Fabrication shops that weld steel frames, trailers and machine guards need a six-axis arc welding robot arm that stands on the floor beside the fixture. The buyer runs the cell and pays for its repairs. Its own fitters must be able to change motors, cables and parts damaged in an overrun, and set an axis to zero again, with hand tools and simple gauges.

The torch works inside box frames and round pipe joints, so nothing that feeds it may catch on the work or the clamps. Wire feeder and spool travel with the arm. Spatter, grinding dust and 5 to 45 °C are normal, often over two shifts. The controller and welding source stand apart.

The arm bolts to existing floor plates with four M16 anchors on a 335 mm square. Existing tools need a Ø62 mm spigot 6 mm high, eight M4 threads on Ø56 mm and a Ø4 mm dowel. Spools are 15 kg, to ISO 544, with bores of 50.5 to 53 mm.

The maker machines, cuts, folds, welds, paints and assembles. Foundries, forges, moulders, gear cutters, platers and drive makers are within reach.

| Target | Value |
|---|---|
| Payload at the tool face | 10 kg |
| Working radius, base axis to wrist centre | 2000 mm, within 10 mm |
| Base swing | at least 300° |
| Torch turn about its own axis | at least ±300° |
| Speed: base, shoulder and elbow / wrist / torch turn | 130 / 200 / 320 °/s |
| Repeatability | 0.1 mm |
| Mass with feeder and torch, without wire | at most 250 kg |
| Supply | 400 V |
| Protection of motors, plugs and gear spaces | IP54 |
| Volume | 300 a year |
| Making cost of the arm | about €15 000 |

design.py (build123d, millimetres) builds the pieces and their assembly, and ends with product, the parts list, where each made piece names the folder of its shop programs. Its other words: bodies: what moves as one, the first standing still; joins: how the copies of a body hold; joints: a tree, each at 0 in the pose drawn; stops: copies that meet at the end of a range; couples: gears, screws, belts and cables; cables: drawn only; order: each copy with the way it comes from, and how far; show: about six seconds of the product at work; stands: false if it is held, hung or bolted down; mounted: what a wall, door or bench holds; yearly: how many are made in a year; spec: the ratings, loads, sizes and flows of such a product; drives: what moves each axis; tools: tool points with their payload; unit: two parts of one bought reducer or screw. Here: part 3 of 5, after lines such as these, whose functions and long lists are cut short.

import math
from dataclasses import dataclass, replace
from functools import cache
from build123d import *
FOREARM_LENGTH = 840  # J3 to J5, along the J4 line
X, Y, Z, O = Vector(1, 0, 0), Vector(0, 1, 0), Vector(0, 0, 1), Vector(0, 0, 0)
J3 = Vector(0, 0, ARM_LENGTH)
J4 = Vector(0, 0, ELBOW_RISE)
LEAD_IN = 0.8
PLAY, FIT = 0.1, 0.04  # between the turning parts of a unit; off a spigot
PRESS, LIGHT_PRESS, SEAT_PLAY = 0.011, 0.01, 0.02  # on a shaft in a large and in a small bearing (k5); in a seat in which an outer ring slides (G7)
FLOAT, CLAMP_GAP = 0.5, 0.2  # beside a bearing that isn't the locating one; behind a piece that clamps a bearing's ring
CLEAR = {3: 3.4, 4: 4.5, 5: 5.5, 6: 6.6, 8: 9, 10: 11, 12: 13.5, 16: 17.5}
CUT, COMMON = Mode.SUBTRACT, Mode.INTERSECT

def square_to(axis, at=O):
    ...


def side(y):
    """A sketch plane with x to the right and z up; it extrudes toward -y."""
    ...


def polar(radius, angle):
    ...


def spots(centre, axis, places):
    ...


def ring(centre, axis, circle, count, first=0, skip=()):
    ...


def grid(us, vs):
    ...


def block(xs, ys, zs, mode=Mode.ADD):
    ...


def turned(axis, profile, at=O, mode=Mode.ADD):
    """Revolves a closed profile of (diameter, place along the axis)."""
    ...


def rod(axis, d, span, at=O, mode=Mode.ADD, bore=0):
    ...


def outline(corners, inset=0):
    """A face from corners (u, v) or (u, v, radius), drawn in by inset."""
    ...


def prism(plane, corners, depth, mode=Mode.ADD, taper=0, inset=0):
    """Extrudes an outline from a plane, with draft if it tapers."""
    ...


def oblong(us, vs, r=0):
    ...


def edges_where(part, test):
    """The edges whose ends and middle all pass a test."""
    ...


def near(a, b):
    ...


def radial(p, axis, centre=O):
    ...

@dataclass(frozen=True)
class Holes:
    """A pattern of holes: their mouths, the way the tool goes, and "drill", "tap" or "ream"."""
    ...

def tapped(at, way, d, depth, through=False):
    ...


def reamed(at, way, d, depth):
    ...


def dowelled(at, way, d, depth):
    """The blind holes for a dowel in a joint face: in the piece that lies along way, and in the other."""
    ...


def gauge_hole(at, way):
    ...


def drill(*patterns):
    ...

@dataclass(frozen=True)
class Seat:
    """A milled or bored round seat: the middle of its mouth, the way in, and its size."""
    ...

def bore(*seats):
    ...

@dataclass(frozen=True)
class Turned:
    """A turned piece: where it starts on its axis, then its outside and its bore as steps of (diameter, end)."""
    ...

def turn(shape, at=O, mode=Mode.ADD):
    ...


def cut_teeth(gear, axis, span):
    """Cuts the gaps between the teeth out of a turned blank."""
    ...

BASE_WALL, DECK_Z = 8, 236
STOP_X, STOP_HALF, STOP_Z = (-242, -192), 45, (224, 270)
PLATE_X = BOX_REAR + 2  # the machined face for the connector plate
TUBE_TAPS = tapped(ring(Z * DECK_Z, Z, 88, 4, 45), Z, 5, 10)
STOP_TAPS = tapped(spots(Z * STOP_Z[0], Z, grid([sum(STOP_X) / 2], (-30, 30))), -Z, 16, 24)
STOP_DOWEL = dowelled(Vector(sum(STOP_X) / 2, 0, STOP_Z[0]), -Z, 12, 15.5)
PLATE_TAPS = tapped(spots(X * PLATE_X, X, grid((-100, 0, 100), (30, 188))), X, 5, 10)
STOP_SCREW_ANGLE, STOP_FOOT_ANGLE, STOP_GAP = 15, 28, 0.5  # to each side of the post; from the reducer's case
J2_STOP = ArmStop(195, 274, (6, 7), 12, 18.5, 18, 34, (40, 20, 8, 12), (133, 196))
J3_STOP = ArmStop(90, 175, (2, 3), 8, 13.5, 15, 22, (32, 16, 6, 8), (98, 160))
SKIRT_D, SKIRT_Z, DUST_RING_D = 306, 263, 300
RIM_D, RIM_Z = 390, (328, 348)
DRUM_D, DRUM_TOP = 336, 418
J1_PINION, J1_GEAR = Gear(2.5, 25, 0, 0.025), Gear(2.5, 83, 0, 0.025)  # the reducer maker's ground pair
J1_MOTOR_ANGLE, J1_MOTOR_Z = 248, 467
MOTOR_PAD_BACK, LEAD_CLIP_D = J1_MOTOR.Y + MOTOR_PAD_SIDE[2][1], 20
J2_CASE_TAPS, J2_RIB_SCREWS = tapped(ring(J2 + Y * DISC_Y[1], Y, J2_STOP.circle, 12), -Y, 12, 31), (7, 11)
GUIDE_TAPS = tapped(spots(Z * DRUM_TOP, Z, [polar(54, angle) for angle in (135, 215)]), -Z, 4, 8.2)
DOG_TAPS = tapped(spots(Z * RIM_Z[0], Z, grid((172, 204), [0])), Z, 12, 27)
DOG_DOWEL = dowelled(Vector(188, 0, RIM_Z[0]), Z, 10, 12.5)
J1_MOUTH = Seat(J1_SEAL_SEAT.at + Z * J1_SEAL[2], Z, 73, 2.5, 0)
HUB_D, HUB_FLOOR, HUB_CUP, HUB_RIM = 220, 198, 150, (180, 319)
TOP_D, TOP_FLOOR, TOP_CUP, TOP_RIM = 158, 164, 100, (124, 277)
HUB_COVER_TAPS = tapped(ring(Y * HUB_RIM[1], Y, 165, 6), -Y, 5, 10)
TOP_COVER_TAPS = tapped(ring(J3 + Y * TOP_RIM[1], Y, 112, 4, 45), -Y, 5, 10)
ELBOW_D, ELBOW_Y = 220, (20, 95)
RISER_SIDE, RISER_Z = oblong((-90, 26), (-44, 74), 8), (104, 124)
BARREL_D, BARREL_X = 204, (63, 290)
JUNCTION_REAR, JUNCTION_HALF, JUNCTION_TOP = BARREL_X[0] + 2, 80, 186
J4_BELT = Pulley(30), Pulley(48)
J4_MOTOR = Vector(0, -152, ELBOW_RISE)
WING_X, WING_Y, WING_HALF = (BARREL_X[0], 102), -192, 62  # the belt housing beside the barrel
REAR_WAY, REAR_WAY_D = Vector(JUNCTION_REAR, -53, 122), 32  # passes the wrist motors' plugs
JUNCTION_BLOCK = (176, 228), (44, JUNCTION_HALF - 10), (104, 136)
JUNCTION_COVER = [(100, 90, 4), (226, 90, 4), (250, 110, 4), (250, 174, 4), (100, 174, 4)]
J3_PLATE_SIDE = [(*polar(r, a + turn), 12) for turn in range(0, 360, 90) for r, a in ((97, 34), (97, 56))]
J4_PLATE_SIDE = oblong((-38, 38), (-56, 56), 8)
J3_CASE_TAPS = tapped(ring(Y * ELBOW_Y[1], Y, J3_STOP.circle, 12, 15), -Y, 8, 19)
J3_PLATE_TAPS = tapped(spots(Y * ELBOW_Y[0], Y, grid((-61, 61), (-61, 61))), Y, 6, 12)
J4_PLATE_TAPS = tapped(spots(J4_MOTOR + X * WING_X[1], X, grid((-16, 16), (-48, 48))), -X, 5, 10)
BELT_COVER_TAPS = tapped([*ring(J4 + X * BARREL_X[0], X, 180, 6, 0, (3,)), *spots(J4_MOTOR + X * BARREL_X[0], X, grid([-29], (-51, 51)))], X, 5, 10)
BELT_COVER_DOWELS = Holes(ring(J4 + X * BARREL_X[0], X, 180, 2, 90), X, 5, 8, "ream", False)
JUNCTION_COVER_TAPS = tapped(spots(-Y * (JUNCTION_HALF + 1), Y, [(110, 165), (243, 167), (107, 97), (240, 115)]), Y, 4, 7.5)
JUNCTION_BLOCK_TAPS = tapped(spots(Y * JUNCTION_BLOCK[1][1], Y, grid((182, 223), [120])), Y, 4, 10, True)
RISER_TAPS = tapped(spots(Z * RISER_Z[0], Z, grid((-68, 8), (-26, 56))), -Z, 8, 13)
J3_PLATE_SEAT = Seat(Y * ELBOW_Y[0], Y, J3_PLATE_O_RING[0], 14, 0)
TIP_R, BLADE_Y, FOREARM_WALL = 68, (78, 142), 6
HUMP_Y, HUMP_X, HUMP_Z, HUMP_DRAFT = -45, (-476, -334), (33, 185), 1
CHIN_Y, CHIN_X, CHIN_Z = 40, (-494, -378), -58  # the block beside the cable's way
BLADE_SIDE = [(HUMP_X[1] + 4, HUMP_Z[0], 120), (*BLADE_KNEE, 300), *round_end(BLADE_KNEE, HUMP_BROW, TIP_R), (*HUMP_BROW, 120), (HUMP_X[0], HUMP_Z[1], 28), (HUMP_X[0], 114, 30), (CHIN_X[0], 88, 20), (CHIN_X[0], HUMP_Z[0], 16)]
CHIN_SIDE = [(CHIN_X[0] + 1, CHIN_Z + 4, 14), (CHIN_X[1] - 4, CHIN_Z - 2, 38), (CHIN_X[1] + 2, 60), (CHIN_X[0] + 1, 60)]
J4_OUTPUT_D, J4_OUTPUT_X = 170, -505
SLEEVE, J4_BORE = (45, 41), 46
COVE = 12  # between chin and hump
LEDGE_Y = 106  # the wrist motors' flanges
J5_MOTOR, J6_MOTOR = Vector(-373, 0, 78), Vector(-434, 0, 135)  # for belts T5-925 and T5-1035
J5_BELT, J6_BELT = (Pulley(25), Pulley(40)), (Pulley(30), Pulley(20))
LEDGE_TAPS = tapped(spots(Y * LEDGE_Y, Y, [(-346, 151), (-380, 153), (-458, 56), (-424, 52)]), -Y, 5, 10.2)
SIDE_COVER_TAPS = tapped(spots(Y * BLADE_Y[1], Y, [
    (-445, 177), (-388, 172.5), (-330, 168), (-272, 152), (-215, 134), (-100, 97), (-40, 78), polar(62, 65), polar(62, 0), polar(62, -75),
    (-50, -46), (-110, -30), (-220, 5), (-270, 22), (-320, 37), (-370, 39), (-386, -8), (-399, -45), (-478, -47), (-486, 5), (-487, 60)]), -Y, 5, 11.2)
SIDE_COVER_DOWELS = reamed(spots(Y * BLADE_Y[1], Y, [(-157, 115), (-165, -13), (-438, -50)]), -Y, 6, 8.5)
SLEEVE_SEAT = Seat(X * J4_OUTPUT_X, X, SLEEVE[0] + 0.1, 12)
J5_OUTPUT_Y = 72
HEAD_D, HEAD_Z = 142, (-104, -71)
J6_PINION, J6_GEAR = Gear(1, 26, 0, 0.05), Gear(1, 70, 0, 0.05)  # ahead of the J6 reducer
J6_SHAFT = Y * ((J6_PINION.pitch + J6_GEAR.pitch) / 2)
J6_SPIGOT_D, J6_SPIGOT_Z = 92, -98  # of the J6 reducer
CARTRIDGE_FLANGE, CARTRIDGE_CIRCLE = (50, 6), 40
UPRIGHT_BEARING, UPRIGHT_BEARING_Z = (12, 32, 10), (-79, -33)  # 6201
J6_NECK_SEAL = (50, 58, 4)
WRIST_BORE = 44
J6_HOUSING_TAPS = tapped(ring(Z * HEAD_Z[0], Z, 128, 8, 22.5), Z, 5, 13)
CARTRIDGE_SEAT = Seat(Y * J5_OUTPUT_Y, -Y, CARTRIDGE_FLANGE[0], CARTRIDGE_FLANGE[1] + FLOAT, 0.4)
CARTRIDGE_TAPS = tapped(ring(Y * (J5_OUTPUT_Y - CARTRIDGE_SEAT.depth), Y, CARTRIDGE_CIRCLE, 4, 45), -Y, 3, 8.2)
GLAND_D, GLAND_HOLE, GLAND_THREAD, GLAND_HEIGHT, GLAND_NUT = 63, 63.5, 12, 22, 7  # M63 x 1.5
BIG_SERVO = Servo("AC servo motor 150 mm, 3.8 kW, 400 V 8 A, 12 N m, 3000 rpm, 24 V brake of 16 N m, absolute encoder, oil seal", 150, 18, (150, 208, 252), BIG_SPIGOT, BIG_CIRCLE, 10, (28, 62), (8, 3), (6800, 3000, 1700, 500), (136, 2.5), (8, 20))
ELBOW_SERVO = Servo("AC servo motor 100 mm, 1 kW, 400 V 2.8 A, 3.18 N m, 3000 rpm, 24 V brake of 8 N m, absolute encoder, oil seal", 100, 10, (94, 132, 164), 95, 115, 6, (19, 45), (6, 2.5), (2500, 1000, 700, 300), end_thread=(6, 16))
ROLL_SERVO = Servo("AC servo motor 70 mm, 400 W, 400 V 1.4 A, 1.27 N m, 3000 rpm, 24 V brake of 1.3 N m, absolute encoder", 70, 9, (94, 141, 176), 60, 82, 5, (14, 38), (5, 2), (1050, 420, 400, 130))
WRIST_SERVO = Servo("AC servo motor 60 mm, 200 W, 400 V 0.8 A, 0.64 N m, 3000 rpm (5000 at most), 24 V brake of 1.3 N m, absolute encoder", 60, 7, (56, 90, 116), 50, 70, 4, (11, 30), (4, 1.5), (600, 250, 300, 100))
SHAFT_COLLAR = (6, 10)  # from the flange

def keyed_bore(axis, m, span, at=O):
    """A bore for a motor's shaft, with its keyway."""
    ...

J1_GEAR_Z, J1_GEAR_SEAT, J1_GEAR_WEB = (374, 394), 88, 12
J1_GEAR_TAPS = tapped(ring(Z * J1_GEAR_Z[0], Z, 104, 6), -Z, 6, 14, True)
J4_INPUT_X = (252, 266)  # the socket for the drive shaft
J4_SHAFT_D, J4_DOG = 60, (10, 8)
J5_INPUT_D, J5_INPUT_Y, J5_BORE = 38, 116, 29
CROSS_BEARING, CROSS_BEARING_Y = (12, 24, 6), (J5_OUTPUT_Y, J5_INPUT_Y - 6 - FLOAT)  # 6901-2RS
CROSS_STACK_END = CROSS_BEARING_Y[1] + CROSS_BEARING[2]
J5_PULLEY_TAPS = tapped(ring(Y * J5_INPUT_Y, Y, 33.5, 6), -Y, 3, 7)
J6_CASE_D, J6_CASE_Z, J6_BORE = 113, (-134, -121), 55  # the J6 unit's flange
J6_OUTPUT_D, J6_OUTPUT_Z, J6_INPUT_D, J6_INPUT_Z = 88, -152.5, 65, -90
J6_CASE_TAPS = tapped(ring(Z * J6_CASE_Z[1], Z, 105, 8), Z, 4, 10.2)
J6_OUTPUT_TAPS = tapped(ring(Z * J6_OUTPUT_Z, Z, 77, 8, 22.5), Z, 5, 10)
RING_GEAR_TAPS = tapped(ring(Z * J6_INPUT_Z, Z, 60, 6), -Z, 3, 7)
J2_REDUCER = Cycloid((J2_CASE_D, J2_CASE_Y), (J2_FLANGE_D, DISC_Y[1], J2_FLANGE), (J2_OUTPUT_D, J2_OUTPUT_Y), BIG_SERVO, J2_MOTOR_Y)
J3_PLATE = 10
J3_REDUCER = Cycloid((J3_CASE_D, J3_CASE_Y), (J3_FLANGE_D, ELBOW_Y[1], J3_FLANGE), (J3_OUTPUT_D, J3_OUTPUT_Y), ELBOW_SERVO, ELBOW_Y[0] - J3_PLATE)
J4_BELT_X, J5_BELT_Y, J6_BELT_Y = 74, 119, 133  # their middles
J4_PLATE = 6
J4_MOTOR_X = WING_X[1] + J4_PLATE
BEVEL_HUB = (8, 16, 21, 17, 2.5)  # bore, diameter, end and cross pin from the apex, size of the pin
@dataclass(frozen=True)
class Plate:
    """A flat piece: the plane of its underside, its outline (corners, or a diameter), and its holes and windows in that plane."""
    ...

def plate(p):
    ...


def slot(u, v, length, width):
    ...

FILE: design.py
# ================================================================ J1: stop, dog, cable tube, gears
STOP_POST = (-229, -198), 15, 315  # in an overrun this mild steel post bends and takes up the blow, at a third of what its screws bear
STOP_HOLES = STOP_TAPS.clearance(STOP_Z[1] - STOP_Z[0], (25, 17))
STOP_SIDE_TAPS = [tapped(spots(Y * (hand * STOP_HALF), Y, grid((-231, -203), [246])), -Y * hand, 8, 8) for hand in (-1, 1)]
DOG_X, DOG_HALF, DOG_Z = (160, 242), 16, (302, RIM_Z[0])
DOG_HOLES = DOG_TAPS.clearance(DOG_Z[1] - DOG_Z[0])
CABLE_TUBE = Turned(Z, DECK_Z - 6, ((102, DECK_Z), (69.96, DRUM_TOP - 3)), ((62, DRUM_TOP - 3),), 0.8)
TUBE_HOLES = TUBE_TAPS.clearance(6)
# The cable guide turns with the turret and reaches down into the fixed tube, so that the harness leaves over a bell mouth that doesn't move against it.
GUIDE_D, GUIDE_TOP, GUIDE_FLAT = 120, DRUM_TOP + 5, MOTOR_PAD_BACK + 2  # the flat passes the J1 motor's pad
GUIDE_BORE, GUIDE_BELL = 56, 9
CABLE_GUIDE = Turned(Z, 385, ((CABLE_TUBE.inside[0][0] - 1, DRUM_TOP - 2), (J1_MOUTH.d - 0.4, DRUM_TOP), (GUIDE_D, GUIDE_TOP)), ((GUIDE_BORE, GUIDE_TOP),), 0.8)
GUIDE_HOLES = GUIDE_TAPS.clearance(GUIDE_TOP - DRUM_TOP)
CENTRE_GEAR = Turned(Z, J1_GEAR_Z[0], ((J1_GEAR.tip, J1_GEAR_Z[1]),), ((J1_GEAR_SEAT, J1_GEAR_Z[0] + J1_GEAR_WEB), (180, J1_GEAR_Z[1])), 0.8)
CENTRE_GEAR_HOLES = J1_GEAR_TAPS.clearance(J1_GEAR_WEB)
PINION_TEETH = (J1_GEAR_Z[0] - 2, J1_GEAR_Z[1] + 2)
PINION = Turned(Z, PINION_TEETH[0], ((J1_PINION.tip, PINION_TEETH[1]), (46, J1_MOTOR_Z - SHAFT_COLLAR[1])), ((BIG_SERVO.shaft[0], J1_MOTOR_Z - SHAFT_COLLAR[1]),), 0.8)
PINION_WASHER = (9, 36, 6)
DUST_RING = Plate(Plane.XY.offset(SKIRT_Z), 4, 318, ((0, 0, DUST_RING_D + 0.2),))


def make_j1_stop():
    xs, half, top = STOP_POST
    with BuildPart() as stop:
        prism(Plane.XY.offset(STOP_Z[0]), oblong(STOP_X, (-STOP_HALF, STOP_HALF), 3), STOP_Z[1] - STOP_Z[0])
        prism(Plane.XY.offset(STOP_Z[1]), oblong(xs, (-half, half), 3), top - STOP_Z[1])
        drill(STOP_HOLES, STOP_DOWEL[1], *STOP_SIDE_TAPS)
    return stop.part


def make_j1_dog():
    with BuildPart() as dog:
        prism(Plane.XY.offset(DOG_Z[0]), oblong(DOG_X, (-DOG_HALF, DOG_HALF), 3), DOG_Z[1] - DOG_Z[0])
        drill(DOG_HOLES, DOG_DOWEL[1])
    return dog.part


def make_j1_dust_ring():
    with BuildPart() as dust_ring:
        plate(DUST_RING)
    return dust_ring.part


def make_j1_cable_tube():
    with BuildPart() as tube:
        turn(CABLE_TUBE)
        drill(TUBE_HOLES)
    return tube.part


def make_j1_cable_guide():
    with BuildPart() as guide:
        turned(Z, [*CABLE_GUIDE.contour(1), (GUIDE_BORE, GUIDE_TOP), *CABLE_GUIDE.contour(-1)[1::-1]])
        fillet(edges_where(guide, lambda p: near(p.Z, GUIDE_TOP) and near(radial(p, Z), GUIDE_BORE / 2)), GUIDE_BELL)
        block((-GUIDE_D, GUIDE_D), (-GUIDE_D, GUIDE_FLAT), (DRUM_TOP, GUIDE_TOP), CUT)
        drill(GUIDE_HOLES)
    return guide.part


def make_j1_centre_gear():
    with BuildPart() as gear:
        turn(CENTRE_GEAR)
        cut_teeth(J1_GEAR, Z, J1_GEAR_Z)
        drill(CENTRE_GEAR_HOLES)
    return gear.part


def make_j1_pinion():
    with BuildPart() as pinion:
        turn(PINION)
        cut_teeth(J1_PINION, Z, PINION_TEETH)
        keyed_bore(Z, BIG_SERVO, (PINION.start, PINION.end))
    return pinion.part

# ================================================================ the stops' posts on the J2 and J3 reducers
def stop_levels(stop, r):
    """The y of its seat, of its foot's top, of the underside of its nose, which reaches over the reducer's case, and of its top."""
    seat = r.flange[1] + r.flange[2]
    return seat, seat + stop.foot, r.case_end + STOP_GAP, stop.buffer_at[1] + stop.buffer[0] / 2 + 1


def stop_foot(stop, r):
    """A segment of a ring round the reducer's case."""
    inner, outer = r.case[0] / 2 + STOP_GAP, stop.reach + 2
    end = lambda radius, hand: (*tuple(Vector(radius, hand * stop.dowel).rotate(Axis.Z, hand * STOP_FOOT_ANGLE))[:2], 3)
    middle = lambda radius: (radius / math.cos(math.radians(STOP_FOOT_ANGLE)), 0, radius)
    return [end(inner, -1), end(outer, -1), middle(outer), end(outer, 1), end(inner, 1), middle(inner)]


def stop_post(stop):
    return oblong((stop.reach - stop.buffer[0], stop.reach), (-stop.post / 2, stop.post / 2), 3)


def stop_holes(stop, r):
    """For its two screws and its dowel, from its seat."""
    seat, screw = Y * stop_levels(stop, r)[0], (J2_CASE_TAPS if stop is J2_STOP else J3_CASE_TAPS).d
    return Holes(stop.pair(seat, STOP_SCREW_ANGLE), Y, CLEAR[screw], stop.foot), reamed(stop.middle(seat), Y, stop.dowel, stop.dowel_depth)


def arm_stop(stop, r):
    seat, shoulder, nose, top = stop_levels(stop, r)
    prism(side(top), stop_post(stop), top - shoulder)
    rod(Y, r.case[0] + 2 * STOP_GAP, (shoulder, nose), mode=CUT)
    prism(side(shoulder), stop_foot(stop, r), shoulder - seat)
    drill(*stop_holes(stop, r), stop.tap)


def make_j2_stop():
    with BuildPart() as stop:
        arm_stop(J2_STOP, J2_REDUCER)
    return stop.part


def make_j3_stop():
    with BuildPart() as stop:
        arm_stop(J3_STOP, J3_REDUCER)
    return stop.part


# ================================================================ the base's electrics
GASKET, GASKET_GAP, PANEL = 1, 0.85, 5  # flat gaskets are drawn free, in the gap that they are squeezed to
PANEL_X = PLATE_X - GASKET_GAP - PANEL
PANEL_SIDE = oblong((-110, 110), (20, 198), 8)
SOCKETS = spots(X * PANEL_X, X, grid((-68, 0, 68), [124]))
SOCKET_BODY, SOCKET_FLANGE, SOCKET_SCREWS, SOCKET_LEVERS = (35, 86), (43, 113), grid((-16, 16), (-51.5, 51.5)), 57  # size 16 B, upright; the width over its levers
SOCKET_TAPS = tapped([p for at in SOCKETS for p in spots(at, X, SOCKET_SCREWS)], X, 4, PANEL, True)
BOARD_SIZE, BOARD_AT, STANDOFF = (54, 72), Vector(PANEL_X, 0, 69), 20
BOARD, BOARD_R, BOARD_HOLES = 1.6, 2, grid((-22, 22), (-31, 31))
BOARD_PLUGS = (-12, -22), (16, 4)  # for the battery and for the encoders
ON_BOARD = Plane(BOARD_AT + X * STANDOFF, x_dir=-Z, z_dir=X)
STANDOFF_HOLES = Holes([ON_BOARD.from_local_coords((u, v, -STANDOFF)) for u, v in BOARD_HOLES], X, 4.2, PANEL)
BATTERY_AT, BATTERY_WAY = Vector(PANEL_X, -48, 51), (-60, 51, 10)  # outside, so that the cells are changed under power
BATTERY_TAPS = tapped(spots(BATTERY_AT, X, grid((-36, 36), [0])), X, 4, PANEL, True)
EARTH_TAP, LUG = tapped([Vector(PANEL_X + PANEL, 50, 58)], -X, 5, PANEL, True), (5.3, 10, 1)
PANEL_HOLES = PLATE_TAPS.clearance(GASKET_GAP + PANEL)
CONNECTOR_PLATE = Plate(Plane.YZ.offset(PANEL_X), PANEL, PANEL_SIDE, (PANEL_HOLES, SOCKET_TAPS, STANDOFF_HOLES, BATTERY_TAPS, BATTERY_WAY, EARTH_TAP),
                        tuple(oblong((p.Y - SOCKET_BODY[0] / 2, p.Y + SOCKET_BODY[0] / 2), (p.Z - SOCKET_BODY[1] / 2, p.Z + SOCKET_BODY[1] / 2), 2) for p in SOCKETS))
CONNECTOR_GASKET = Plate(Plane.YZ.offset(PLATE_X - GASKET), GASKET, PANEL_SIDE, (PANEL_HOLES,), (oblong((-92, 92), (40, 178), 10),))


def make_connector_gasket():
    with BuildPart() as gasket:
        plate(CONNECTOR_GASKET)
    return gasket.part


def make_connector_plate():
    with BuildPart() as part:
        plate(CONNECTOR_PLATE)
    return part.part


def make_socket():
    """A heavy-duty rectangular socket of size 16 B, keyed by its insert, with two locking levers, and a tongue behind to which its cables are tied."""
    (w, h), (wide, high) = SOCKET_BODY, SOCKET_FLANGE
    with BuildPart() as socket:
        prism(Plane.YZ.offset(-4), oblong((-wide / 2, wide / 2), (-high / 2, high / 2), 4), 4)
        prism(Plane.YZ.offset(-26), oblong((-w / 2 - 2, w / 2 + 2), (-h / 2 - 1, h / 2 + 1), 4), 22)
        prism(Plane.YZ, oblong((-w / 2 + 0.5, w / 2 - 0.5), (-h / 2 + 0.5, h / 2 - 0.5), 2), 16)
        for z in (-26, 26):
            rod(Y, 7, (-SOCKET_LEVERS / 2, SOCKET_LEVERS / 2), Vector(-12, 0, z))
            for hand in (-1, 1):
                prism(side(hand * (SOCKET_LEVERS / 2 - 2.5) + 1.5), oblong((-30, -6), (z - 7, z + 7), 6), 3)
        prism(Plane.YZ.offset(-26), [(-14, -38, 2), (14, -38, 2), (14, 32), (8, 38), (-14, 38, 2)], 16, CUT)
        block((16, 40), (10.5, 12), (-24, 24))
        drill(Holes(spots(X * -4, X, SOCKET_SCREWS), X, CLEAR[4], 4))
    return socket.part


def make_battery_board():
    with BuildPart() as board:
        prism(Plane.XY, oblong(*[(-size / 2, size / 2) for size in BOARD_SIZE], BOARD_R), BOARD)
        drill(Holes(spots(O, Z, BOARD_HOLES), Z, 3.2, BOARD))
    return board.part


def make_battery_pack():
    with BuildPart() as pack:
        prism(Plane.YZ, oblong((-30, 30), (-15, 15), 3), -20)
        prism(Plane.YZ, oblong((-42, 42), (-6, 6), 5), -3)
        rod(X, BATTERY_WAY[2] - 0.2, (0, PANEL + 2), Vector(0, BATTERY_WAY[0] - BATTERY_AT.Y, BATTERY_WAY[1] - BATTERY_AT.Z), bore=7)  # bushes the leads' hole
        drill(BATTERY_TAPS.moved(-BATTERY_AT).clearance(3))
    return pack.part


# ================================================================ covers of the lower arm
ARM_COVER = 3
HUB_COVER = Plate(side(HUB_RIM[1] + ARM_COVER), ARM_COVER, HUB_RIM[0], (HUB_COVER_TAPS.clearance(ARM_COVER), (0, 0, GLAND_HOLE)))
TOP_COVER = Plate(side(TOP_RIM[1] + ARM_COVER), ARM_COVER, TOP_RIM[0], (TOP_COVER_TAPS.moved(-J3).clearance(ARM_COVER), (0, 0, GLAND_HOLE)))


def make_shoulder_cover():
    with BuildPart() as cover:
        plate(HUB_COVER)
    return cover.part


def make_elbow_cover():
    with BuildPart() as cover:
        plate(TOP_COVER)
    return cover.part


# ================================================================ J3 and J4
J3_MOTOR_Y = J3_REDUCER.motor_y
J3_MOTOR_TAPS = tapped(ring(Y * J3_MOTOR_Y, Y, ELBOW_SERVO.circle, 4, 45), Y, ELBOW_SERVO.screw, J3_PLATE, True)
J3_PLATE_HOLES = J3_PLATE_TAPS.clearance(J3_PLATE)
J3_PLATE_PILOT = J3_PLATE_SEAT.d - FIT, 8
J3_MOTOR_O_RING = (90, 2.5)  # in the corner of the seat, squeezed by the spigot
J3_MOTOR_SEAT = Seat(Y * J3_MOTOR_Y, Y, ELBOW_SERVO.spigot, ELBOW_SERVO.spigot_height + 0.8 * J3_MOTOR_O_RING[1])
J3_SHAFT_WAY = Seat(Y * J3_MOTOR_Y, Y, 44, J3_PLATE + J3_PLATE_PILOT[1], 0)
J4_LEAD_WAY = (142, 148, 30)
JUNCTION_PLATE = Plate(side(-JUNCTION_HALF - 1), 2, JUNCTION_COVER, (JUNCTION_COVER_TAPS.clearance(2), J4_LEAD_WAY, (141, 112, 19), *[(J4_LEAD_WAY[0] + u, J4_LEAD_WAY[1] + v, 2.5) for u, v in grid((-16, 16), (-16, 16))]), (oblong((173, 224), (110, 155), 20),))
J4_MOTOR_TAPS = tapped(ring(J4_MOTOR + X * J4_MOTOR_X, X, ROLL_SERVO.circle, 4, 45), -X, ROLL_SERVO.screw, J4_PLATE, True)
J4_MOTOR_PLATE = Plate(square_to(X, J4_MOTOR + X * WING_X[1]), J4_PLATE, J4_PLATE_SIDE, (J4_MOTOR_TAPS, (0, 0, ROLL_SERVO.spigot + 0.3)),
                       tuple(slot(p.Y - J4_MOTOR.Y, p.Z - J4_MOTOR.Z, 11, CLEAR[5]) for p in J4_PLATE_TAPS.at))  # the slots tension the belt
J4_BEARING = (J4_SHAFT_D, 78, 10)  # 6812
J4_TEETH_X = (J4_BELT_X - 7, J4_BELT_X + 7)
J4_SHAFT = Turned(X, BARREL_X[0] - J4_BEARING[2], ((J4_SHAFT_D + PRESS, BARREL_X[0]), (65, J4_TEETH_X[0]), (J4_SHAFT_D - FIT, J4_INPUT_X[1] - 0.2)), ((J4_BORE + 2, J4_INPUT_X[1] - 0.2),))
J4_PULLEY = Turned(X, J4_TEETH_X[0], ((J4_BELT[1].tip, J4_TEETH_X[1]), (78, J4_TEETH_X[1] + 10)), ((J4_SHAFT_D, J4_TEETH_X[1] + 10),))
J4_KEY, J4_KEY_X, J4_KEY_FLOOR = (6, 20, 2.8), J4_TEETH_X[1], J4_SHAFT_D / 2 - 3.5  # width, length, depth in the hub
J4_PULLEY_TAP = tapped([Vector(J4_TEETH_X[1] + 5, 0, J4_PULLEY.outside[1][0] / 2)], -Z, 4, (J4_PULLEY.outside[1][0] - J4_SHAFT_D) / 2 - J4_KEY[2], True)
BELT_COVER = 15
BELT_COVER_X = (BARREL_X[0] - BELT_COVER, BARREL_X[0])
BELT_COVER_R = 97
BELT_COVER_HOLES = BELT_COVER_TAPS.clearance(BELT_COVER)
BELT_COVER_PINS = replace(BELT_COVER_DOWELS.moved(X * -BELT_COVER), depth=BELT_COVER, through=True)
J4_BEARING_SEAT = Seat(J4 + X * BARREL_X[0], -X, J4_BEARING[1] + SEAT_PLAY, J4_BEARING[2] + FLOAT)  # the outer ring floats: the reducer locates the shaft
J4_BEARING_RELIEF = Seat(J4 + X * BARREL_X[0], -X, 71, J4_BEARING[2] + 1.5, 0)
SLEEVE_WAY = Seat(J4 + X * BARREL_X[0], -X, SLEEVE[0] + 1, BELT_COVER, 0)
JUNCTION_LEADS, JUNCTION_ROWS, WRIST_BRANCH = (191, 200), (112, 128), (211, REAR_WAY.Z)  # where the branches leave the block
J3_LEADS, J4_LEADS = [(0, 5, 7), (0, -5, 5)], [(5, -5, 6), (-5, 5, 5)]  # power and signal: their places in their grommets, and their diameters
WRIST_LEADS = [(u, v, d) for v in (-3.75, 3.75) for u, d in ((-3.75, 6), (3.75, 5))]  # likewise, of J5 and then of J6
SLEEVE_X = (BELT_COVER_X[0] - FOREARM_LENGTH, J4_OUTPUT_X + SLEEVE_SEAT.depth)


def make_j3_motor_plate():
    with BuildPart() as part:
        prism(side(ELBOW_Y[0]), J3_PLATE_SIDE, J3_PLATE)
        turned(Y, [(0, ELBOW_Y[0]), *[(J3_PLATE_PILOT[0] - less, ELBOW_Y[0] + J3_PLATE_PILOT[1] - back) for less, back in ((0, J3_PLATE_PILOT[1]), (0, LEAD_IN), (2 * LEAD_IN, 0))], (0, ELBOW_Y[0] + J3_PLATE_PILOT[1])])
        bore(J3_MOTOR_SEAT, J3_SHAFT_WAY)
        drill(J3_MOTOR_TAPS, J3_PLATE_HOLES)
    return part.part


def make_junction_cover():
    with BuildPart() as cover:
        plate(JUNCTION_PLATE)
    return cover.part


def make_j4_motor_plate():
    with BuildPart() as part:
        plate(J4_MOTOR_PLATE)
    return part.part


def make_j4_drive_shaft():
    with BuildPart() as shaft:
        turn(J4_SHAFT)
        prism(Plane.XY.offset(J4_KEY_FLOOR), slot(J4_KEY_X, 0, J4_KEY[1], J4_KEY[0]), J4_KEY[0], CUT)
        block((J4_INPUT_X[1] - J4_DOG[1], J4_INPUT_X[1]), (-J4_DOG[0] / 2, J4_DOG[0] / 2), (-40, 40), CUT)
    return shaft.part


def make_j4_pulley():
    width, _, depth = J4_KEY
    with BuildPart() as part:
        turn(J4_PULLEY)
        cut_teeth(J4_BELT[1], X, J4_TEETH_X)
        block((J4_PULLEY.start, J4_PULLEY.end), (-width / 2, width / 2), (0, J4_SHAFT_D / 2 + depth), CUT)
        drill(J4_PULLEY_TAP)
    return part.part


def belt_cover_side():
    """The barrel's end with its wing, about the J4 line."""
    half = WING_HALF - 1
    neck = -math.sqrt(BELT_COVER_R**2 - half**2)
    cap = [(*polar(BELT_COVER_R / math.cos(math.radians(35)), a), BELT_COVER_R) for a in (-105, -35, 35, 105)]
    lead = Vector(*polar(BELT_COVER_R, 140))
    meet = lead.X - (lead.Y - half) * math.tan(math.radians(40))
    return [(WING_Y + 1, half, 11), (WING_Y + 1, -half, 11), (min(meet, neck), -half), *cap, (min(meet, neck), half)]


def make_j4_belt_cover():
    with BuildPart() as cover:
        prism(square_to(X, J4 + X * BELT_COVER_X[0]), belt_cover_side(), BELT_COVER)
        bore(J4_BEARING_SEAT, J4_BEARING_RELIEF, SLEEVE_WAY)
        drill(BELT_COVER_HOLES, BELT_COVER_PINS)
    return cover.part


def make_j4_sleeve():
    with BuildPart() as sleeve:
        rod(X, SLEEVE[0], SLEEVE_X, bore=SLEEVE[1])
    return sleeve.part


def make_junction_block():
    """Here the harness's two trunks branch, potted; each lead ends in a plug at its motor, which passes every hole on its way."""
    xs, (face, back), zs = JUNCTION_BLOCK
    with BuildPart() as part:
        prism(side(back), oblong(xs, zs, 3), back - face)
        drill(JUNCTION_BLOCK_TAPS.clearance(back - face))
    return part.part


# ================================================================ J5 and J6
MOTOR_PLATE, SIDE_COVER = 5, 4
WRIST_MOTOR_PLATE = Plate(side(LEDGE_Y + MOTOR_PLATE), MOTOR_PLATE, [(-467, 46, 6), (-338, 46, 6), (-334, 156, 6), (-400, 167, 40), (-467, 167, 8)], (LEDGE_TAPS.clearance(MOTOR_PLATE),),
                          tuple(slot(at.X + u, at.Z + v, length, width) for at in (J5_MOTOR, J6_MOTOR) for u, v, length, width in [(0, 0, WRIST_SERVO.spigot + 4, WRIST_SERVO.spigot + 0.4), *((p.X, p.Y, 8, CLEAR[4]) for p in WRIST_SERVO.holes)]))
SIDE_COVER_HOLES = SIDE_COVER_TAPS.clearance(SIDE_COVER)
SIDE_COVER_PINS = replace(SIDE_COVER_DOWELS.moved(Y * SIDE_COVER), d=SIDE_COVER_DOWELS.d + 0.2, kind="drill", depth=SIDE_COVER, through=True)  # through the forearm's jig, with slack so that any spare cover fits
COVER_SIDE = [(CHIN_SIDE[0][0], *CHIN_SIDE[0][1:]), CHIN_SIDE[1], (CHIN_X[1] + 0.7, HUMP_Z[0], COVE), *BLADE_SIDE[:-2], (CHIN_X[0] + 1, 88, 20)]
FOREARM_COVER = Plate(side(BLADE_Y[1] + SIDE_COVER), SIDE_COVER, COVER_SIDE, (SIDE_COVER_HOLES, SIDE_COVER_PINS))
J5_PULLEY = Turned(Y, J5_BELT_Y - 6, ((J5_BELT[1].tip, J5_BELT_Y + 6),), ((J5_INPUT_D, J5_INPUT_Y), (26, J5_INPUT_Y + 5), (41, J5_BELT_Y + 6)))
J5_PULLEY_HOLES = J5_PULLEY_TAPS.clearance(5)
CROSS_END, CROSS_KEY = J6_BELT_Y + 1, (4, 12, 1.8)  # key: width, length, depth in the hub
J6_PULLEY_TEETH = (J6_BELT_Y - 6, J6_BELT_Y + 6)
PULLEY_COLLAR = Turned(Y, CROSS_STACK_END, ((15.5, CROSS_STACK_END + 1), (23, CROSS_STACK_END + 4)), ((CROSS_BEARING[0] + 0.05, CROSS_STACK_END + 4),), 0.2)  # steel, from the inner ring out to the pulley's whole hub
J6_PULLEY = Turned(Y, PULLEY_COLLAR.end, ((24, J6_PULLEY_TEETH[0]), (J6_BELT[1].tip, J6_PULLEY_TEETH[1])), ((CROSS_BEARING[0], CROSS_END + 0.5), (20, J6_PULLEY_TEETH[1])))
CROSS_SHAFT = Turned(Y, J6_SHAFT.Y + 9, ((BEVEL_HUB[0] - 0.01, J6_SHAFT.Y + BEVEL_HUB[2]), (15.5, CROSS_BEARING_Y[0]), (CROSS_BEARING[0] + LIGHT_PRESS, CROSS_STACK_END - CLAMP_GAP), (CROSS_BEARING[0] - 0.02, CROSS_END)), edge=0.3)
CROSS_SPACER = Turned(Y, CROSS_BEARING_Y[0] + CROSS_BEARING[2], ((15.5, CROSS_BEARING_Y[1]),), ((12.5, CROSS_BEARING_Y[1]),), 0.2)  # leads the end screw's pull past the balls
# The cartridge carries the cross shaft through the J5 unit's plain bore; its flange is screwed into the wrist body, and stays clear of that unit's output.
CARTRIDGE = Turned(Y, J5_OUTPUT_Y - CARTRIDGE_SEAT.depth, ((CARTRIDGE_FLANGE[0] - FIT, J5_OUTPUT_Y - FLOAT), (J5_BORE - 1, CROSS_STACK_END - FLOAT)),
                   ((CROSS_BEARING[1] + SEAT_PLAY, CROSS_BEARING_Y[0] + CROSS_BEARING[2]), (20.5, CROSS_BEARING_Y[1] - 0.05), (CROSS_BEARING[1] + SEAT_PLAY, CROSS_STACK_END - FLOAT)), 0.3)
CARTRIDGE_HOLES = CARTRIDGE_TAPS.clearance(CARTRIDGE_FLANGE[1], (6, 3.2))
CROSS_PIN = Holes([Vector(-BEVEL_HUB[0] / 2, J6_SHAFT.Y + BEVEL_HUB[3], 0)], X, BEVEL_HUB[4], BEVEL_HUB[0])
CROSS_END_TAP = tapped([Y * CROSS_END], -Y, 5, 10)
CROSS_KEY_Y, CROSS_KEY_FLOOR = CROSS_END - 2 - CROSS_KEY[1] / 2, CROSS_BEARING[0] / 2 - 2.5
END_WASHER = (5.3, 15, 2)  # DIN 7349 M5
J6_TEETH_Z = (J6_INPUT_Z, J6_INPUT_Z + 7)
J6_PINION_Z = (J6_TEETH_Z[0] - 1, J6_TEETH_Z[1] + 1)
UPRIGHT_SHAFT = Turned(Z, J6_PINION_Z[0], ((J6_PINION.tip, J6_PINION_Z[1]), (17, UPRIGHT_BEARING_Z[0]), (UPRIGHT_BEARING[0] + LIGHT_PRESS, -BEVEL_HUB[2]), (BEVEL_HUB[0] - 0.01, -9)), edge=0.3)
UPRIGHT_PIN = Holes([Vector(-BEVEL_HUB[0] / 2, 0, -BEVEL_HUB[3])], X, BEVEL_HUB[4], BEVEL_HUB[0])
UPRIGHT_SPACER = Turned(Z, UPRIGHT_BEARING_Z[0] + UPRIGHT_BEARING[2], ((UPRIGHT_BEARING[1] - 0.1, UPRIGHT_BEARING_Z[1]),), ((27, UPRIGHT_BEARING_Z[1]),))  # chosen by length, so that the retainers clamp the stack
RETAINER = (4.3, 12, 1)  # ISO 7093 M4
FLANGE_Z, FLANGE_D = (-164, -148), 116
TOOL_SPIGOT, TOOL_Z = 62, -170  # 62 h7, with eight M4 on 56 and a 4 H7 dowel hole
HOUSING_Z = -138
# The ring gear turns the J6 unit's hollow input. The gears run in grease; O-rings seal the housing, and flange sealant the cheek and the ring gear's seat.
RING_GEAR = Turned(Z, J6_INPUT_Z - 4, ((J6_BORE - FIT, J6_TEETH_Z[0]), (J6_GEAR.tip, J6_TEETH_Z[1]), (J6_NECK_SEAL[0], HEAD_Z[1])), ((WRIST_BORE + 1.5, HEAD_Z[1]),), 0.4)
# The liner keeps the torch cable off the fast input. Its collar is shut in between the flange and the J6 output, with room to swell when warm.
LINER_COLLAR, LINER_PLAY = (62, 3), (0.2, 0.1)  # diameter and thickness; play on each
LINER_Z = J6_OUTPUT_Z - LINER_COLLAR[1] - LINER_PLAY[1]
LINER = Turned(Z, TOOL_Z + 1, ((WRIST_BORE - LINER_PLAY[0], LINER_Z), (LINER_COLLAR[0], LINER_Z + LINER_COLLAR[1]), (WRIST_BORE - LINER_PLAY[0], HEAD_Z[1] + 2)), ((40, HEAD_Z[1] + 2),), 0.6)
TOOL_FLANGE = Turned(Z, TOOL_Z, ((TOOL_SPIGOT - 0.02, FLANGE_Z[0]), (FLANGE_D, FLANGE_Z[1])), ((WRIST_BORE, LINER_Z), (LINER_COLLAR[0] + 2 * LINER_PLAY[0], J6_OUTPUT_Z), (J6_OUTPUT_D, FLANGE_Z[1])), 0.8)
J6_OUTPUT_HOLES = J6_OUTPUT_TAPS.clearance(J6_OUTPUT_Z - FLANGE_Z[0], (9.5, 5.5))
RING_GEAR_HOLES = RING_GEAR_TAPS.clearance(J6_TEETH_Z[1] - J6_TEETH_Z[0])
TOOL_TAPS = tapped(ring(Z * TOOL_Z, Z, 56, 8), Z, 4, 9)
TOOL_DOWEL = Holes(ring(Z * TOOL_Z, Z, 56, 1, 22.5), Z, 4, 8, "ream", False)
J6_HOUSING = Turned(Z, J6_CASE_Z[1], ((HEAD_D, HEAD_Z[0]),), ((J6_SPIGOT_D, HEAD_Z[0]),), 0.6)
J6_SKIRT = Turned(Z, HOUSING_Z, ((HEAD_D, J6_CASE_Z[1]),), ((J6_CASE_D + 0.2, J6_CASE_Z[1]),), 0.6)  # shields the unit from spatter
GEAR_ROOM_SEAL, GEAR_ROOM_GROOVE = (51, 19.5, 1.5), (2, 1.2)  # an O-ring laid round gear and pinion: its radius about each and its cord; its groove's width and depth
SKIRT_GAUGE, FLANGE_GAUGE = gauge_hole((0, HEAD_D / 2, (HOUSING_Z + J6_CASE_Z[1]) / 2), -Y), gauge_hole((0, FLANGE_D / 2, sum(FLANGE_Z) / 2), -Y)
J6_HOUSING_HOLES = J6_HOUSING_TAPS.clearance(HEAD_Z[0] - J6_CASE_Z[1])
J6_SKIRT_HOLES = replace(J6_HOUSING_TAPS.clearance(HEAD_Z[0] - HOUSING_Z), depth=J6_CASE_Z[1] - HOUSING_Z)


def make_wrist_motor_plate():
    with BuildPart() as part:
        plate(WRIST_MOTOR_PLATE)
    return part.part


def make_forearm_cover():
    with BuildPart() as cover:
        plate(FOREARM_COVER)
    return cover.part


def make_j5_pulley():
    with BuildPart() as part:
        turn(J5_PULLEY)
        cut_teeth(J5_BELT[1], Y, (J5_PULLEY.start, J5_PULLEY.end))
        drill(J5_PULLEY_HOLES)
    return part.part


def make_j6_pulley():
    width, _, depth = CROSS_KEY
    with BuildPart() as part:
        turn(J6_PULLEY)
        cut_teeth(J6_BELT[1], Y, J6_PULLEY_TEETH)
        block((-width / 2, width / 2), (J6_PULLEY.start, J6_PULLEY.end), (0, CROSS_BEARING[0] / 2 + depth), CUT)
    return part.part


def make_j6_cross_shaft():
    width, length, _ = CROSS_KEY
    with BuildPart() as shaft:
        turn(CROSS_SHAFT)
        prism(Plane(Z * CROSS_KEY_FLOOR, x_dir=Y, z_dir=Z), slot(CROSS_KEY_Y, 0, length, width), 3, CUT)
        drill(CROSS_PIN, CROSS_END_TAP)
    return shaft.part


def make_cross_spacer():
    with BuildPart() as spacer:
        turn(CROSS_SPACER)
    return spacer.part


def make_pulley_collar():
    with BuildPart() as collar:
        turn(PULLEY_COLLAR)
    return collar.part


def make_j6_pinion_shaft():
    with BuildPart() as shaft:
        turn(UPRIGHT_SHAFT)
        cut_teeth(J6_PINION, Z, J6_PINION_Z)
        drill(UPRIGHT_PIN)
    return shaft.part


def make_bearing_spacer():
    with BuildPart() as spacer:
        turn(UPRIGHT_SPACER)
    return spacer.part


def make_cross_cartridge():
    with BuildPart() as cartridge:
        turn(CARTRIDGE)
        drill(CARTRIDGE_HOLES)
    return cartridge.part


def gear_room_seal_line():
    """Corners of the O-ring's centre line: two arcs and their common tangents."""
    large, small, _ = GEAR_ROOM_SEAL
    lean = math.degrees(math.asin((large - small) / J6_SHAFT.Y))
    arcs = ((0, large, 180 - lean, 180 + 2 * lean, 3), (J6_SHAFT.Y, small, lean, 180 - 2 * lean, 1))
    return [(u, y + v, r) for y, r, start, sweep_, count in arcs for k in range(count)
            for u, v in [polar(r / math.cos(math.radians(sweep_ / count / 2)), start + sweep_ * (k + 0.5) / count)]]


def make_gear_room_o_ring():
    line = outline(gear_room_seal_line()).outer_wire()
    with BuildPart() as seal:
        with BuildSketch(Plane(line @ 0, z_dir=line % 0)) as section:
            Circle(GEAR_ROOM_SEAL[2] / 2)
        sweep(section.sketch, line)
    return seal.part


def make_j6_housing():
    (width, depth), line = GEAR_ROOM_GROOVE, gear_room_seal_line()
    with BuildPart() as housing:
        turn(J6_HOUSING)
        groove = Face(outline(line, -width / 2).outer_wire(), [outline(line, width / 2).outer_wire()])
        extrude(Plane.XY.offset(HEAD_Z[0]) * groove, depth, dir=-Z, mode=CUT)
        drill(J6_HOUSING_HOLES, J6_CASE_TAPS)
    return housing.part


def make_j6_skirt():
    with BuildPart() as skirt:
        turn(J6_SKIRT)
        drill(J6_SKIRT_HOLES, SKIRT_GAUGE)
    return skirt.part


def make_tool_flange():
    with BuildPart() as flange:
        turn(TOOL_FLANGE)
        drill(J6_OUTPUT_HOLES, TOOL_TAPS, TOOL_DOWEL, FLANGE_GAUGE)
    return flange.part


def make_j6_liner():
    with BuildPart() as liner:
        turn(LINER)
    return liner.part


def make_j6_ring_gear():
    with BuildPart() as gear:
        turn(RING_GEAR)
        cut_teeth(J6_GEAR, Z, J6_TEETH_Z)
        drill(RING_GEAR_HOLES)
    return gear.part


# ================================================================ torch and its mount
MOUNT_D, DISC_Z = 102, (-188, -173)
INSULATOR = Turned(Z, DISC_Z[1], ((MOUNT_D, FLANGE_Z[0] - 0.5),), ((WRIST_BORE, TOOL_Z), (TOOL_SPIGOT + 0.05, FLANGE_Z[0] - 0.5)))
INSULATOR_HOLES = TOOL_TAPS.clearance(TOOL_Z - DISC_Z[1]), replace(TOOL_DOWEL.moved(Z * (DISC_Z[1] - TOOL_Z)), d=4.1, depth=TOOL_Z - DISC_Z[1], kind="drill", through=True)
TORCH_DISC = Turned(Z, DISC_Z[0], ((MOUNT_D, DISC_Z[1]),), ((38, DISC_Z[1]),))
TORCH_BUSH = (4.1, 5.9, 7, 13.2, 2)  # keeps each screw from bridging the insulator: bore, diameter, length, flange and its thickness
TORCH_DISC_HOLES = replace(TOOL_TAPS.clearance(TOOL_Z - DISC_Z[0], (13.5, 7.5)), d=6), replace(TOOL_DOWEL.moved(Z * (DISC_Z[1] - TOOL_Z)), way=-Z, depth=10)  # blind, so that it shuts the dowel in
POST_X, POST_HALF, POST_STEP = (-58, -40), 18, 3  # the step bears on the disc's underside
TORCH_KEY = 4, 1.8  # clocks the torch in its clamp: width, depth of the keyway
CLAMP_Z, CLAMP_D, TORCH_D = (-310, -272), 56, 44
CLAMP_LUG, CLAMP_SLIT = (12, -40), 2  # half width and reach of the lug
POST_CHAMFER = 22
TORCH_SEAT = Seat(Z * CLAMP_Z[0], Z, TORCH_D, CLAMP_Z[1] - CLAMP_Z[0])
POST_TAPS = tapped(spots(X * POST_X[1], X, grid((-11, 11), [sum(DISC_Z) / 2])), X, 6, 12)
POST_HOLES = POST_TAPS.clearance(POST_X[1] - POST_X[0], (11, 6.5))
POST_DOWEL = dowelled(Vector(POST_X[1], 0, DISC_Z[1] - 4), X, 4, 5.3)
CLAMP_TAP = tapped([Vector(-CLAMP_SLIT / 2, -32, sum(CLAMP_Z) / 2)], -X, 6, CLAMP_LUG[0] - CLAMP_SLIT / 2, True)
CLAMP_HOLE = CLAMP_TAP.clearance(CLAMP_LUG[0] + CLAMP_SLIT / 2 + 6, (11, 6))
SWAN_D, NECK_TOP, NECK_BEND = 19, -457, (30, 80, 22, 42)  # straight, radius, angle, straight
NOZZLE_D, NOZZLE_LENGTH = 24, 110
TORCH_SLEEVE, TORCH_NUT = (54, (-378, -333), 44), (45, (NECK_TOP, -423), 30)  # diameter, span, bore

def make_torch_insulator():
    with BuildPart() as insulator:
        turn(INSULATOR)
        drill(*INSULATOR_HOLES)
    return insulator.part


def make_torch_disc():
    with BuildPart() as disc:
        turn(TORCH_DISC)
        block((-MOUNT_D, POST_X[1]), (-MOUNT_D, MOUNT_D), DISC_Z, CUT)
        drill(*TORCH_DISC_HOLES, POST_TAPS, POST_DOWEL[0])
    return disc.part


def clamp_side():
    """The clamp seen from above: post, collar and lug."""
    r, (half, reach) = CLAMP_D / 2, CLAMP_LUG
    return [(POST_X[0], POST_HALF), (POST_X[0], -POST_HALF), (-r, -POST_HALF, 8), (-r + 6, -r + 2, 8), (-half, -r + 2, 5.5), (-half, reach, 2), (half, reach, 2), (half, -r + 2, 5.5), (r, -r + 2, 10), (r, r, r), (-r + 8, r, 14), (-r, POST_HALF, 8)]


def make_torch_holder():
    low, high = CLAMP_Z
    with BuildPart() as holder:
        prism(Plane.XY.offset(low), clamp_side(), high - low)
        block(POST_X, (-POST_HALF, POST_HALF), (high, DISC_Z[1]))
        block((POST_X[1], POST_X[1] + POST_STEP), (-POST_HALF, POST_HALF), (high, DISC_Z[0]))
        prism(side(POST_HALF + 1), [(POST_X[0], low), (POST_X[0] + POST_CHAMFER, low), (POST_X[0], low + POST_CHAMFER)], 2 * POST_HALF + 2, CUT)
        bore(TORCH_SEAT)
        block((-CLAMP_SLIT / 2, CLAMP_SLIT / 2), (CLAMP_LUG[1], 0), CLAMP_Z, CUT)
        block((0, TORCH_D / 2 + TORCH_KEY[1]), (-TORCH_KEY[0] / 2, TORCH_KEY[0] / 2), CLAMP_Z, CUT)
        drill(POST_HOLES, POST_DOWEL[1], CLAMP_TAP, CLAMP_HOLE)
    return holder.part


def make_torch_body():
    steps = ((34, -412), (42, -404), (36, -400), (47, -378), (44, -333), (50, CLAMP_Z[0]), (TORCH_D - 0.02, CLAMP_Z[1] + 2), (40, -238), (24, -216), (17, -196))
    with BuildPart() as body:
        turn(Turned(Z, -440, ((30, -423), *steps), ((SWAN_D, -423), (8, -196)), 0.8))
        half = TORCH_KEY[0] / 2 - 0.01
        prism(Plane.YZ.offset(TORCH_D / 2 - 2), oblong((-half, half), (CLAMP_Z[0] + 4, CLAMP_Z[1] - 4), half), TORCH_KEY[1] + 1.7)
        drill(Holes([Vector(12, -20, -248)], Y, 9, 8))  # the cable clamp's screw
        block((-20, 20), (-20, -15), (-260, -258), CUT)  # and its slit
    return body.part


def torch_collar(d, span, bore_d):
    """A brass ring with two flats."""
    turn(Turned(Z, span[0], ((d, span[1]),), ((bore_d, span[1]),), 1))
    for angle in (20, 200):
        prism(Plane.XY.rotated((0, 0, angle)).offset(span[0]), oblong((-d, d), (d / 2 - 2, d)), span[1] - span[0], CUT)


def make_torch_sleeve():
    """The collision sensor's sleeve, with a rib to turn it by."""
    d, span, bore_d = TORCH_SLEEVE
    with BuildPart() as sleeve:
        torch_collar(*TORCH_SLEEVE)
        prism(Plane.XY.rotated((0, 0, -15)).offset(span[0] + 1), oblong((bore_d / 2 + 1, d / 2 + 6), (-11, 11), 3), span[1] - span[0] - 2)
    return sleeve.part


def make_torch_nut():
    """Holds the neck; a slit across its lug parts its two clamping screws."""
    d, span, bore_d = TORCH_NUT
    lug, middle = Plane.XY.rotated((0, 0, 20)), sum(span) / 2
    with BuildPart() as nut:
        torch_collar(*TORCH_NUT)
        prism(lug.offset(span[0] + 1), oblong((-d / 2, -bore_d / 2 + 4), (2 - d / 2, 4 - bore_d / 2), 3), span[1] - span[0] - 2)
        prism(lug.offset(middle - 0.5), oblong((-d, 4), (-d, -bore_d / 2 - 1)), 1, CUT)
        drill(Holes([lug.from_local_coords((6 - d / 2, 2 - d / 2, middle + z)) for z in (-9, 9)], lug.y_dir, 6, 2))
    return nut.part


def neck_end():
    """The plane in which the neck meets the nozzle."""
    straight, r, angle, tail = NECK_BEND
    u, v = polar(r, -angle)
    way = Vector(-math.sin(math.radians(angle)), 0, -math.cos(math.radians(angle)))
    return Plane(Vector(u - r, 0, NECK_TOP - straight + v) + way * tail, x_dir=Y, z_dir=way)


def make_torch_neck():
    end, (straight, _, _, tail) = neck_end(), NECK_BEND
    with BuildPart() as neck:
        with BuildLine() as path:
            Line((0, 0, -423), (0, 0, NECK_TOP - straight))
            TangentArc((0, 0, NECK_TOP - straight), end.origin - end.z_dir * tail, tangent=-Z)
            Line(end.origin - end.z_dir * tail, end.origin + end.z_dir * 50)
        with BuildSketch(Plane.XY.offset(-423)) as section:
            Circle(SWAN_D / 2)
            Circle(3, mode=CUT)
        sweep(section.sketch, path.line)
    return neck.part


def make_nozzle():
    with BuildPart() as nozzle:
        turned(Z, [(SWAN_D, 0), (NOZZLE_D - 1, 0), (NOZZLE_D, 1), (NOZZLE_D, 62), (NOZZLE_D - 1, 63), (NOZZLE_D, 64), (NOZZLE_D, 80), (19, NOZZLE_LENGTH), (15, NOZZLE_LENGTH), (SWAN_D, 80)])
    return nozzle.part


def make_contact_tip():
    """With its holder, which lets the gas out into the nozzle"""
    with BuildPart() as tip:
        turned(Z, [(6, 50), (14, 50), (14, 70), (8, 74), (8, 100), (5, NOZZLE_LENGTH - 2), (1.4, NOZZLE_LENGTH - 2), (1.4, 70), (6, 66)])
        drill(Holes([Vector(-7, 0, 60)], X, 3, 14))
    return tip.part


# ================================================================ wire feeder
FEEDER_X, FEEDER_Y, FEEDER_Z, FEEDER_BEVEL = (-345, -37), (-60, 164), (146, 384), 28
SHEET, SHEET_R = 1.5, 1.5
RIDGE_Y = sum(FEEDER_Y) / 2
WIRE_Z = 266
TRAY_Z, PAD_X = (RISER_Z[1], 134), (-318, -82)
TRAY_Y = (-44, 100)
RISER_HOLES = RISER_TAPS.clearance(TRAY_Z[1] - RISER_Z[0])
PAD_LOW_TAPS = tapped(spots(Z * TRAY_Z[1], Z, grid((-295, -160), (-20, 80))), Z, 5, FEEDER_Z[0] - TRAY_Z[1], True)
PAD_TOP_TAPS = tapped(spots(Z * FEEDER_Z[0], Z, grid((-260, -110), (-24, 36))), -Z, 5, FEEDER_Z[0] - TRAY_Z[1], True)
FEEDER_RISER = Plate(Plane.XY.offset(RISER_Z[0]), RISER_Z[1] - RISER_Z[0], RISER_SIDE, (RISER_HOLES,))
FEEDER_TRAY = Plate(Plane.XY.offset(TRAY_Z[0]), TRAY_Z[1] - TRAY_Z[0], oblong((-338, 38), TRAY_Y, 8), (replace(RISER_HOLES, at=RISER_HOLES.at[:2]), PAD_LOW_TAPS.clearance(TRAY_Z[1] - TRAY_Z[0])),
                    (oblong((-250, -180), (0, 64), 12), *(oblong((p.X - 5, p.X + 5), (p.Y - 11, p.Y + 11), 5) for p in RISER_HOLES.at[2:])))
FEEDER_PAD = Plate(Plane.XY.offset(TRAY_Z[1]), FEEDER_Z[0] - TRAY_Z[1], oblong(PAD_X, TRAY_Y, 4), (PAD_LOW_TAPS, PAD_TOP_TAPS))
FEED_FOOT = 6
FLOOR_HOLES = PAD_TOP_TAPS.clearance(SHEET + FEED_FOOT)
VALVE_TAPS = tapped(spots(X * (FEEDER_X[1] - SHEET), X, grid((-42, 4), [193])), -X, 4, 8)
FRONT_HOLES = [(0, WIRE_Z, 62), (-21, 173, 27), *((p.Y, p.Z, CLEAR[4]) for p in VALVE_TAPS.at)]
COUPLING_HOLE, COUPLING_THREAD = 12.5, 13
REAR_HOLES = [(0, WIRE_Z, COUPLING_HOLE)]
CATCH_TAPS = tapped(spots(Z * (FEEDER_Z[0] + SHEET), Z, grid((-323, -277), [-51])), Z, 4, 8)
END_WALL = [(FEEDER_Y[0], FEEDER_Z[0]), (FEEDER_Y[1], FEEDER_Z[0]), (FEEDER_Y[1], FEEDER_Z[1] - FEEDER_BEVEL, 3), (FEEDER_Y[1] - FEEDER_BEVEL, FEEDER_Z[1], 3), (FEEDER_Y[0] + FEEDER_BEVEL, FEEDER_Z[1], 3), (FEEDER_Y[0], FEEDER_Z[1] - FEEDER_BEVEL, 3)]
WALL_INSET = SHEET + 0.1
HINGES_X, HINGE_LENGTH, LEAF = (-272, -96), 58, (34, 8)
HINGE_Z = FEEDER_Z[1] + LEAF[1]
HINGE_SCREWS = grid((-17, 17), [22])
CLINCH_HOLE = 5.4
LATCH = (-207, -179), (164, 209)
SUPPLY_WAY = (-110, 200, GLAND_HOLE)  # in the back


def make_feeder_riser():
    with BuildPart() as riser:
        plate(FEEDER_RISER)
    return riser.part


def make_feeder_tray():
    with BuildPart() as tray:
        plate(FEEDER_TRAY)
    return tray.part


def make_feeder_insulator():
    with BuildPart() as insulator:
        plate(FEEDER_PAD)
    return insulator.part


def hinge_holes(hand):
    return [Vector(x + u, RIDGE_Y + hand * v, FEEDER_Z[1]) for x in HINGES_X for u, v in HINGE_SCREWS]


def roof_line(hand):
    """The outer face of the lid (-1) or the back (1), from the ridge down."""
    edge = FEEDER_Y[hand > 0]
    return [(RIDGE_Y + hand * 0.5, FEEDER_Z[1]), (edge - hand * FEEDER_BEVEL, FEEDER_Z[1]), (edge, FEEDER_Z[1] - FEEDER_BEVEL), (edge, FEEDER_Z[0])]


def roof_section(hand):
    ridge, upper, lower, foot = roof_line(hand)
    slip = SHEET * math.tan(math.radians(22.5))
    return [ridge, (*upper, SHEET_R + SHEET), (*lower, SHEET_R + SHEET), foot, (foot[0] - hand * SHEET, foot[1]), (lower[0] - hand * SHEET, lower[1] - slip, SHEET_R), (upper[0] - hand * slip, upper[1] - SHEET, SHEET_R), (ridge[0], ridge[1] - SHEET)]


def make_feeder_lid():
    with BuildPart() as lid:
        prism(Plane.YZ.offset(FEEDER_X[0]), roof_section(-1), FEEDER_X[1] - FEEDER_X[0])
        prism(side(FEEDER_Y[0] + SHEET), oblong(*LATCH), SHEET, CUT)
        drill(Holes(hinge_holes(-1), -Z, CLINCH_HOLE, SHEET))
    return lid.part


def make_feeder_back():
    with BuildPart() as back:
        prism(Plane.YZ.offset(FEEDER_X[0]), roof_section(1), FEEDER_X[1] - FEEDER_X[0])
        drill(Holes(hinge_holes(1), -Z, CLINCH_HOLE, SHEET), Holes([Vector(SUPPLY_WAY[0], FEEDER_Y[1], SUPPLY_WAY[1])], -Y, SUPPLY_WAY[2], SHEET))
    return back.part


def make_feeder_case():
    (rear, front), (low, top) = FEEDER_X, FEEDER_Z
    with BuildPart() as case:
        prism(side(FEEDER_Y[1]), [(rear, top), (rear, low, SHEET_R + SHEET), (front, low, SHEET_R + SHEET), (front, top), (front - SHEET, top), (front - SHEET, low + SHEET, SHEET_R), (rear + SHEET, low + SHEET, SHEET_R), (rear + SHEET, top)], FEEDER_Y[1] - FEEDER_Y[0])
        prism(Plane.YZ.offset(rear), [(y, z - 10 * (z == low), *r) for y, z, *r in END_WALL], front - rear, COMMON, inset=WALL_INSET)
        for x, holes in ((front - SHEET, FRONT_HOLES), (rear, REAR_HOLES)):
            drill(*(Holes([Vector(x, y, z)], X, d, SHEET) for y, z, d in holes))
        drill(FLOOR_HOLES, CATCH_TAPS.clearance(SHEET))
    return case.part


def make_hinge_leaf(hand):
    """One leaf of a friction hinge; the lid's (-1) has the middle knuckle."""
    (width, thick), half = LEAF, HINGE_LENGTH / 2
    with BuildPart() as leaf:
        prism(Plane.XY.offset(-thick), oblong((-half, half), sorted((hand * 6.2, hand * width)), 2), thick)
        for span in [(-12, 12)] if hand < 0 else [(-half, -12.1), (12.1, half)]:
            rod(X, 12, span)
            block(span, (0, hand * 10), (-6, 0))
        rod(X, 5 if hand > 0 else 5.05, (-half, half), mode=Mode.ADD if hand > 0 else CUT)
        for u, v in HINGE_SCREWS:
            turned(Z, [(0, 0), (9, 0), (4.5, -2.25), (4.5, -thick), (0, -thick)], Vector(u, hand * v, 0), CUT)
    return leaf.part


def make_latch():
    """A snap-in flush pull, with a lip for the fingertip."""
    (xs, zs), face = LATCH, FEEDER_Y[0]
    with BuildPart() as latch:
        prism(side(face), oblong(xs, zs), 1.5, inset=-1.5)
        prism(side(face + 14), oblong(xs, zs), 14, inset=0.1)
        for z, way in zip(zs, (-1, 1)):
            prism(Plane.YZ.offset(xs[0] + 8), [(face + SHEET + 0.05, z - way), (face + SHEET + 0.05, z + 0.5 * way), (face + 7, z - 0.2 * way), (face + 7, z - way)], xs[1] - xs[0] - 16)
        prism(side(face + 12.5), oblong(xs, zs), 15, CUT, inset=1.4)
        block((xs[0] + 1, xs[1] - 1), (face - 1.5, face + 0.5), (zs[1] - 14, zs[1] - 1))
    return latch.part


def make_lid_catch():
    """Its magnet holds the lid's lower edge"""
    (first, last), floor = CATCH_TAPS.at, FEEDER_Z[0] + SHEET
    with BuildPart() as catch:
        prism(Plane.XY.offset(floor), oblong((first.X - 7, last.X + 7), (FEEDER_Y[0] + SHEET + 0.2, first.Y + 7), 2), 13)
        drill(CATCH_TAPS)
    return catch.part


FEED_ROLLS = grid((-215, -160), (WIRE_Z - 20.5, WIRE_Z + 20.5))
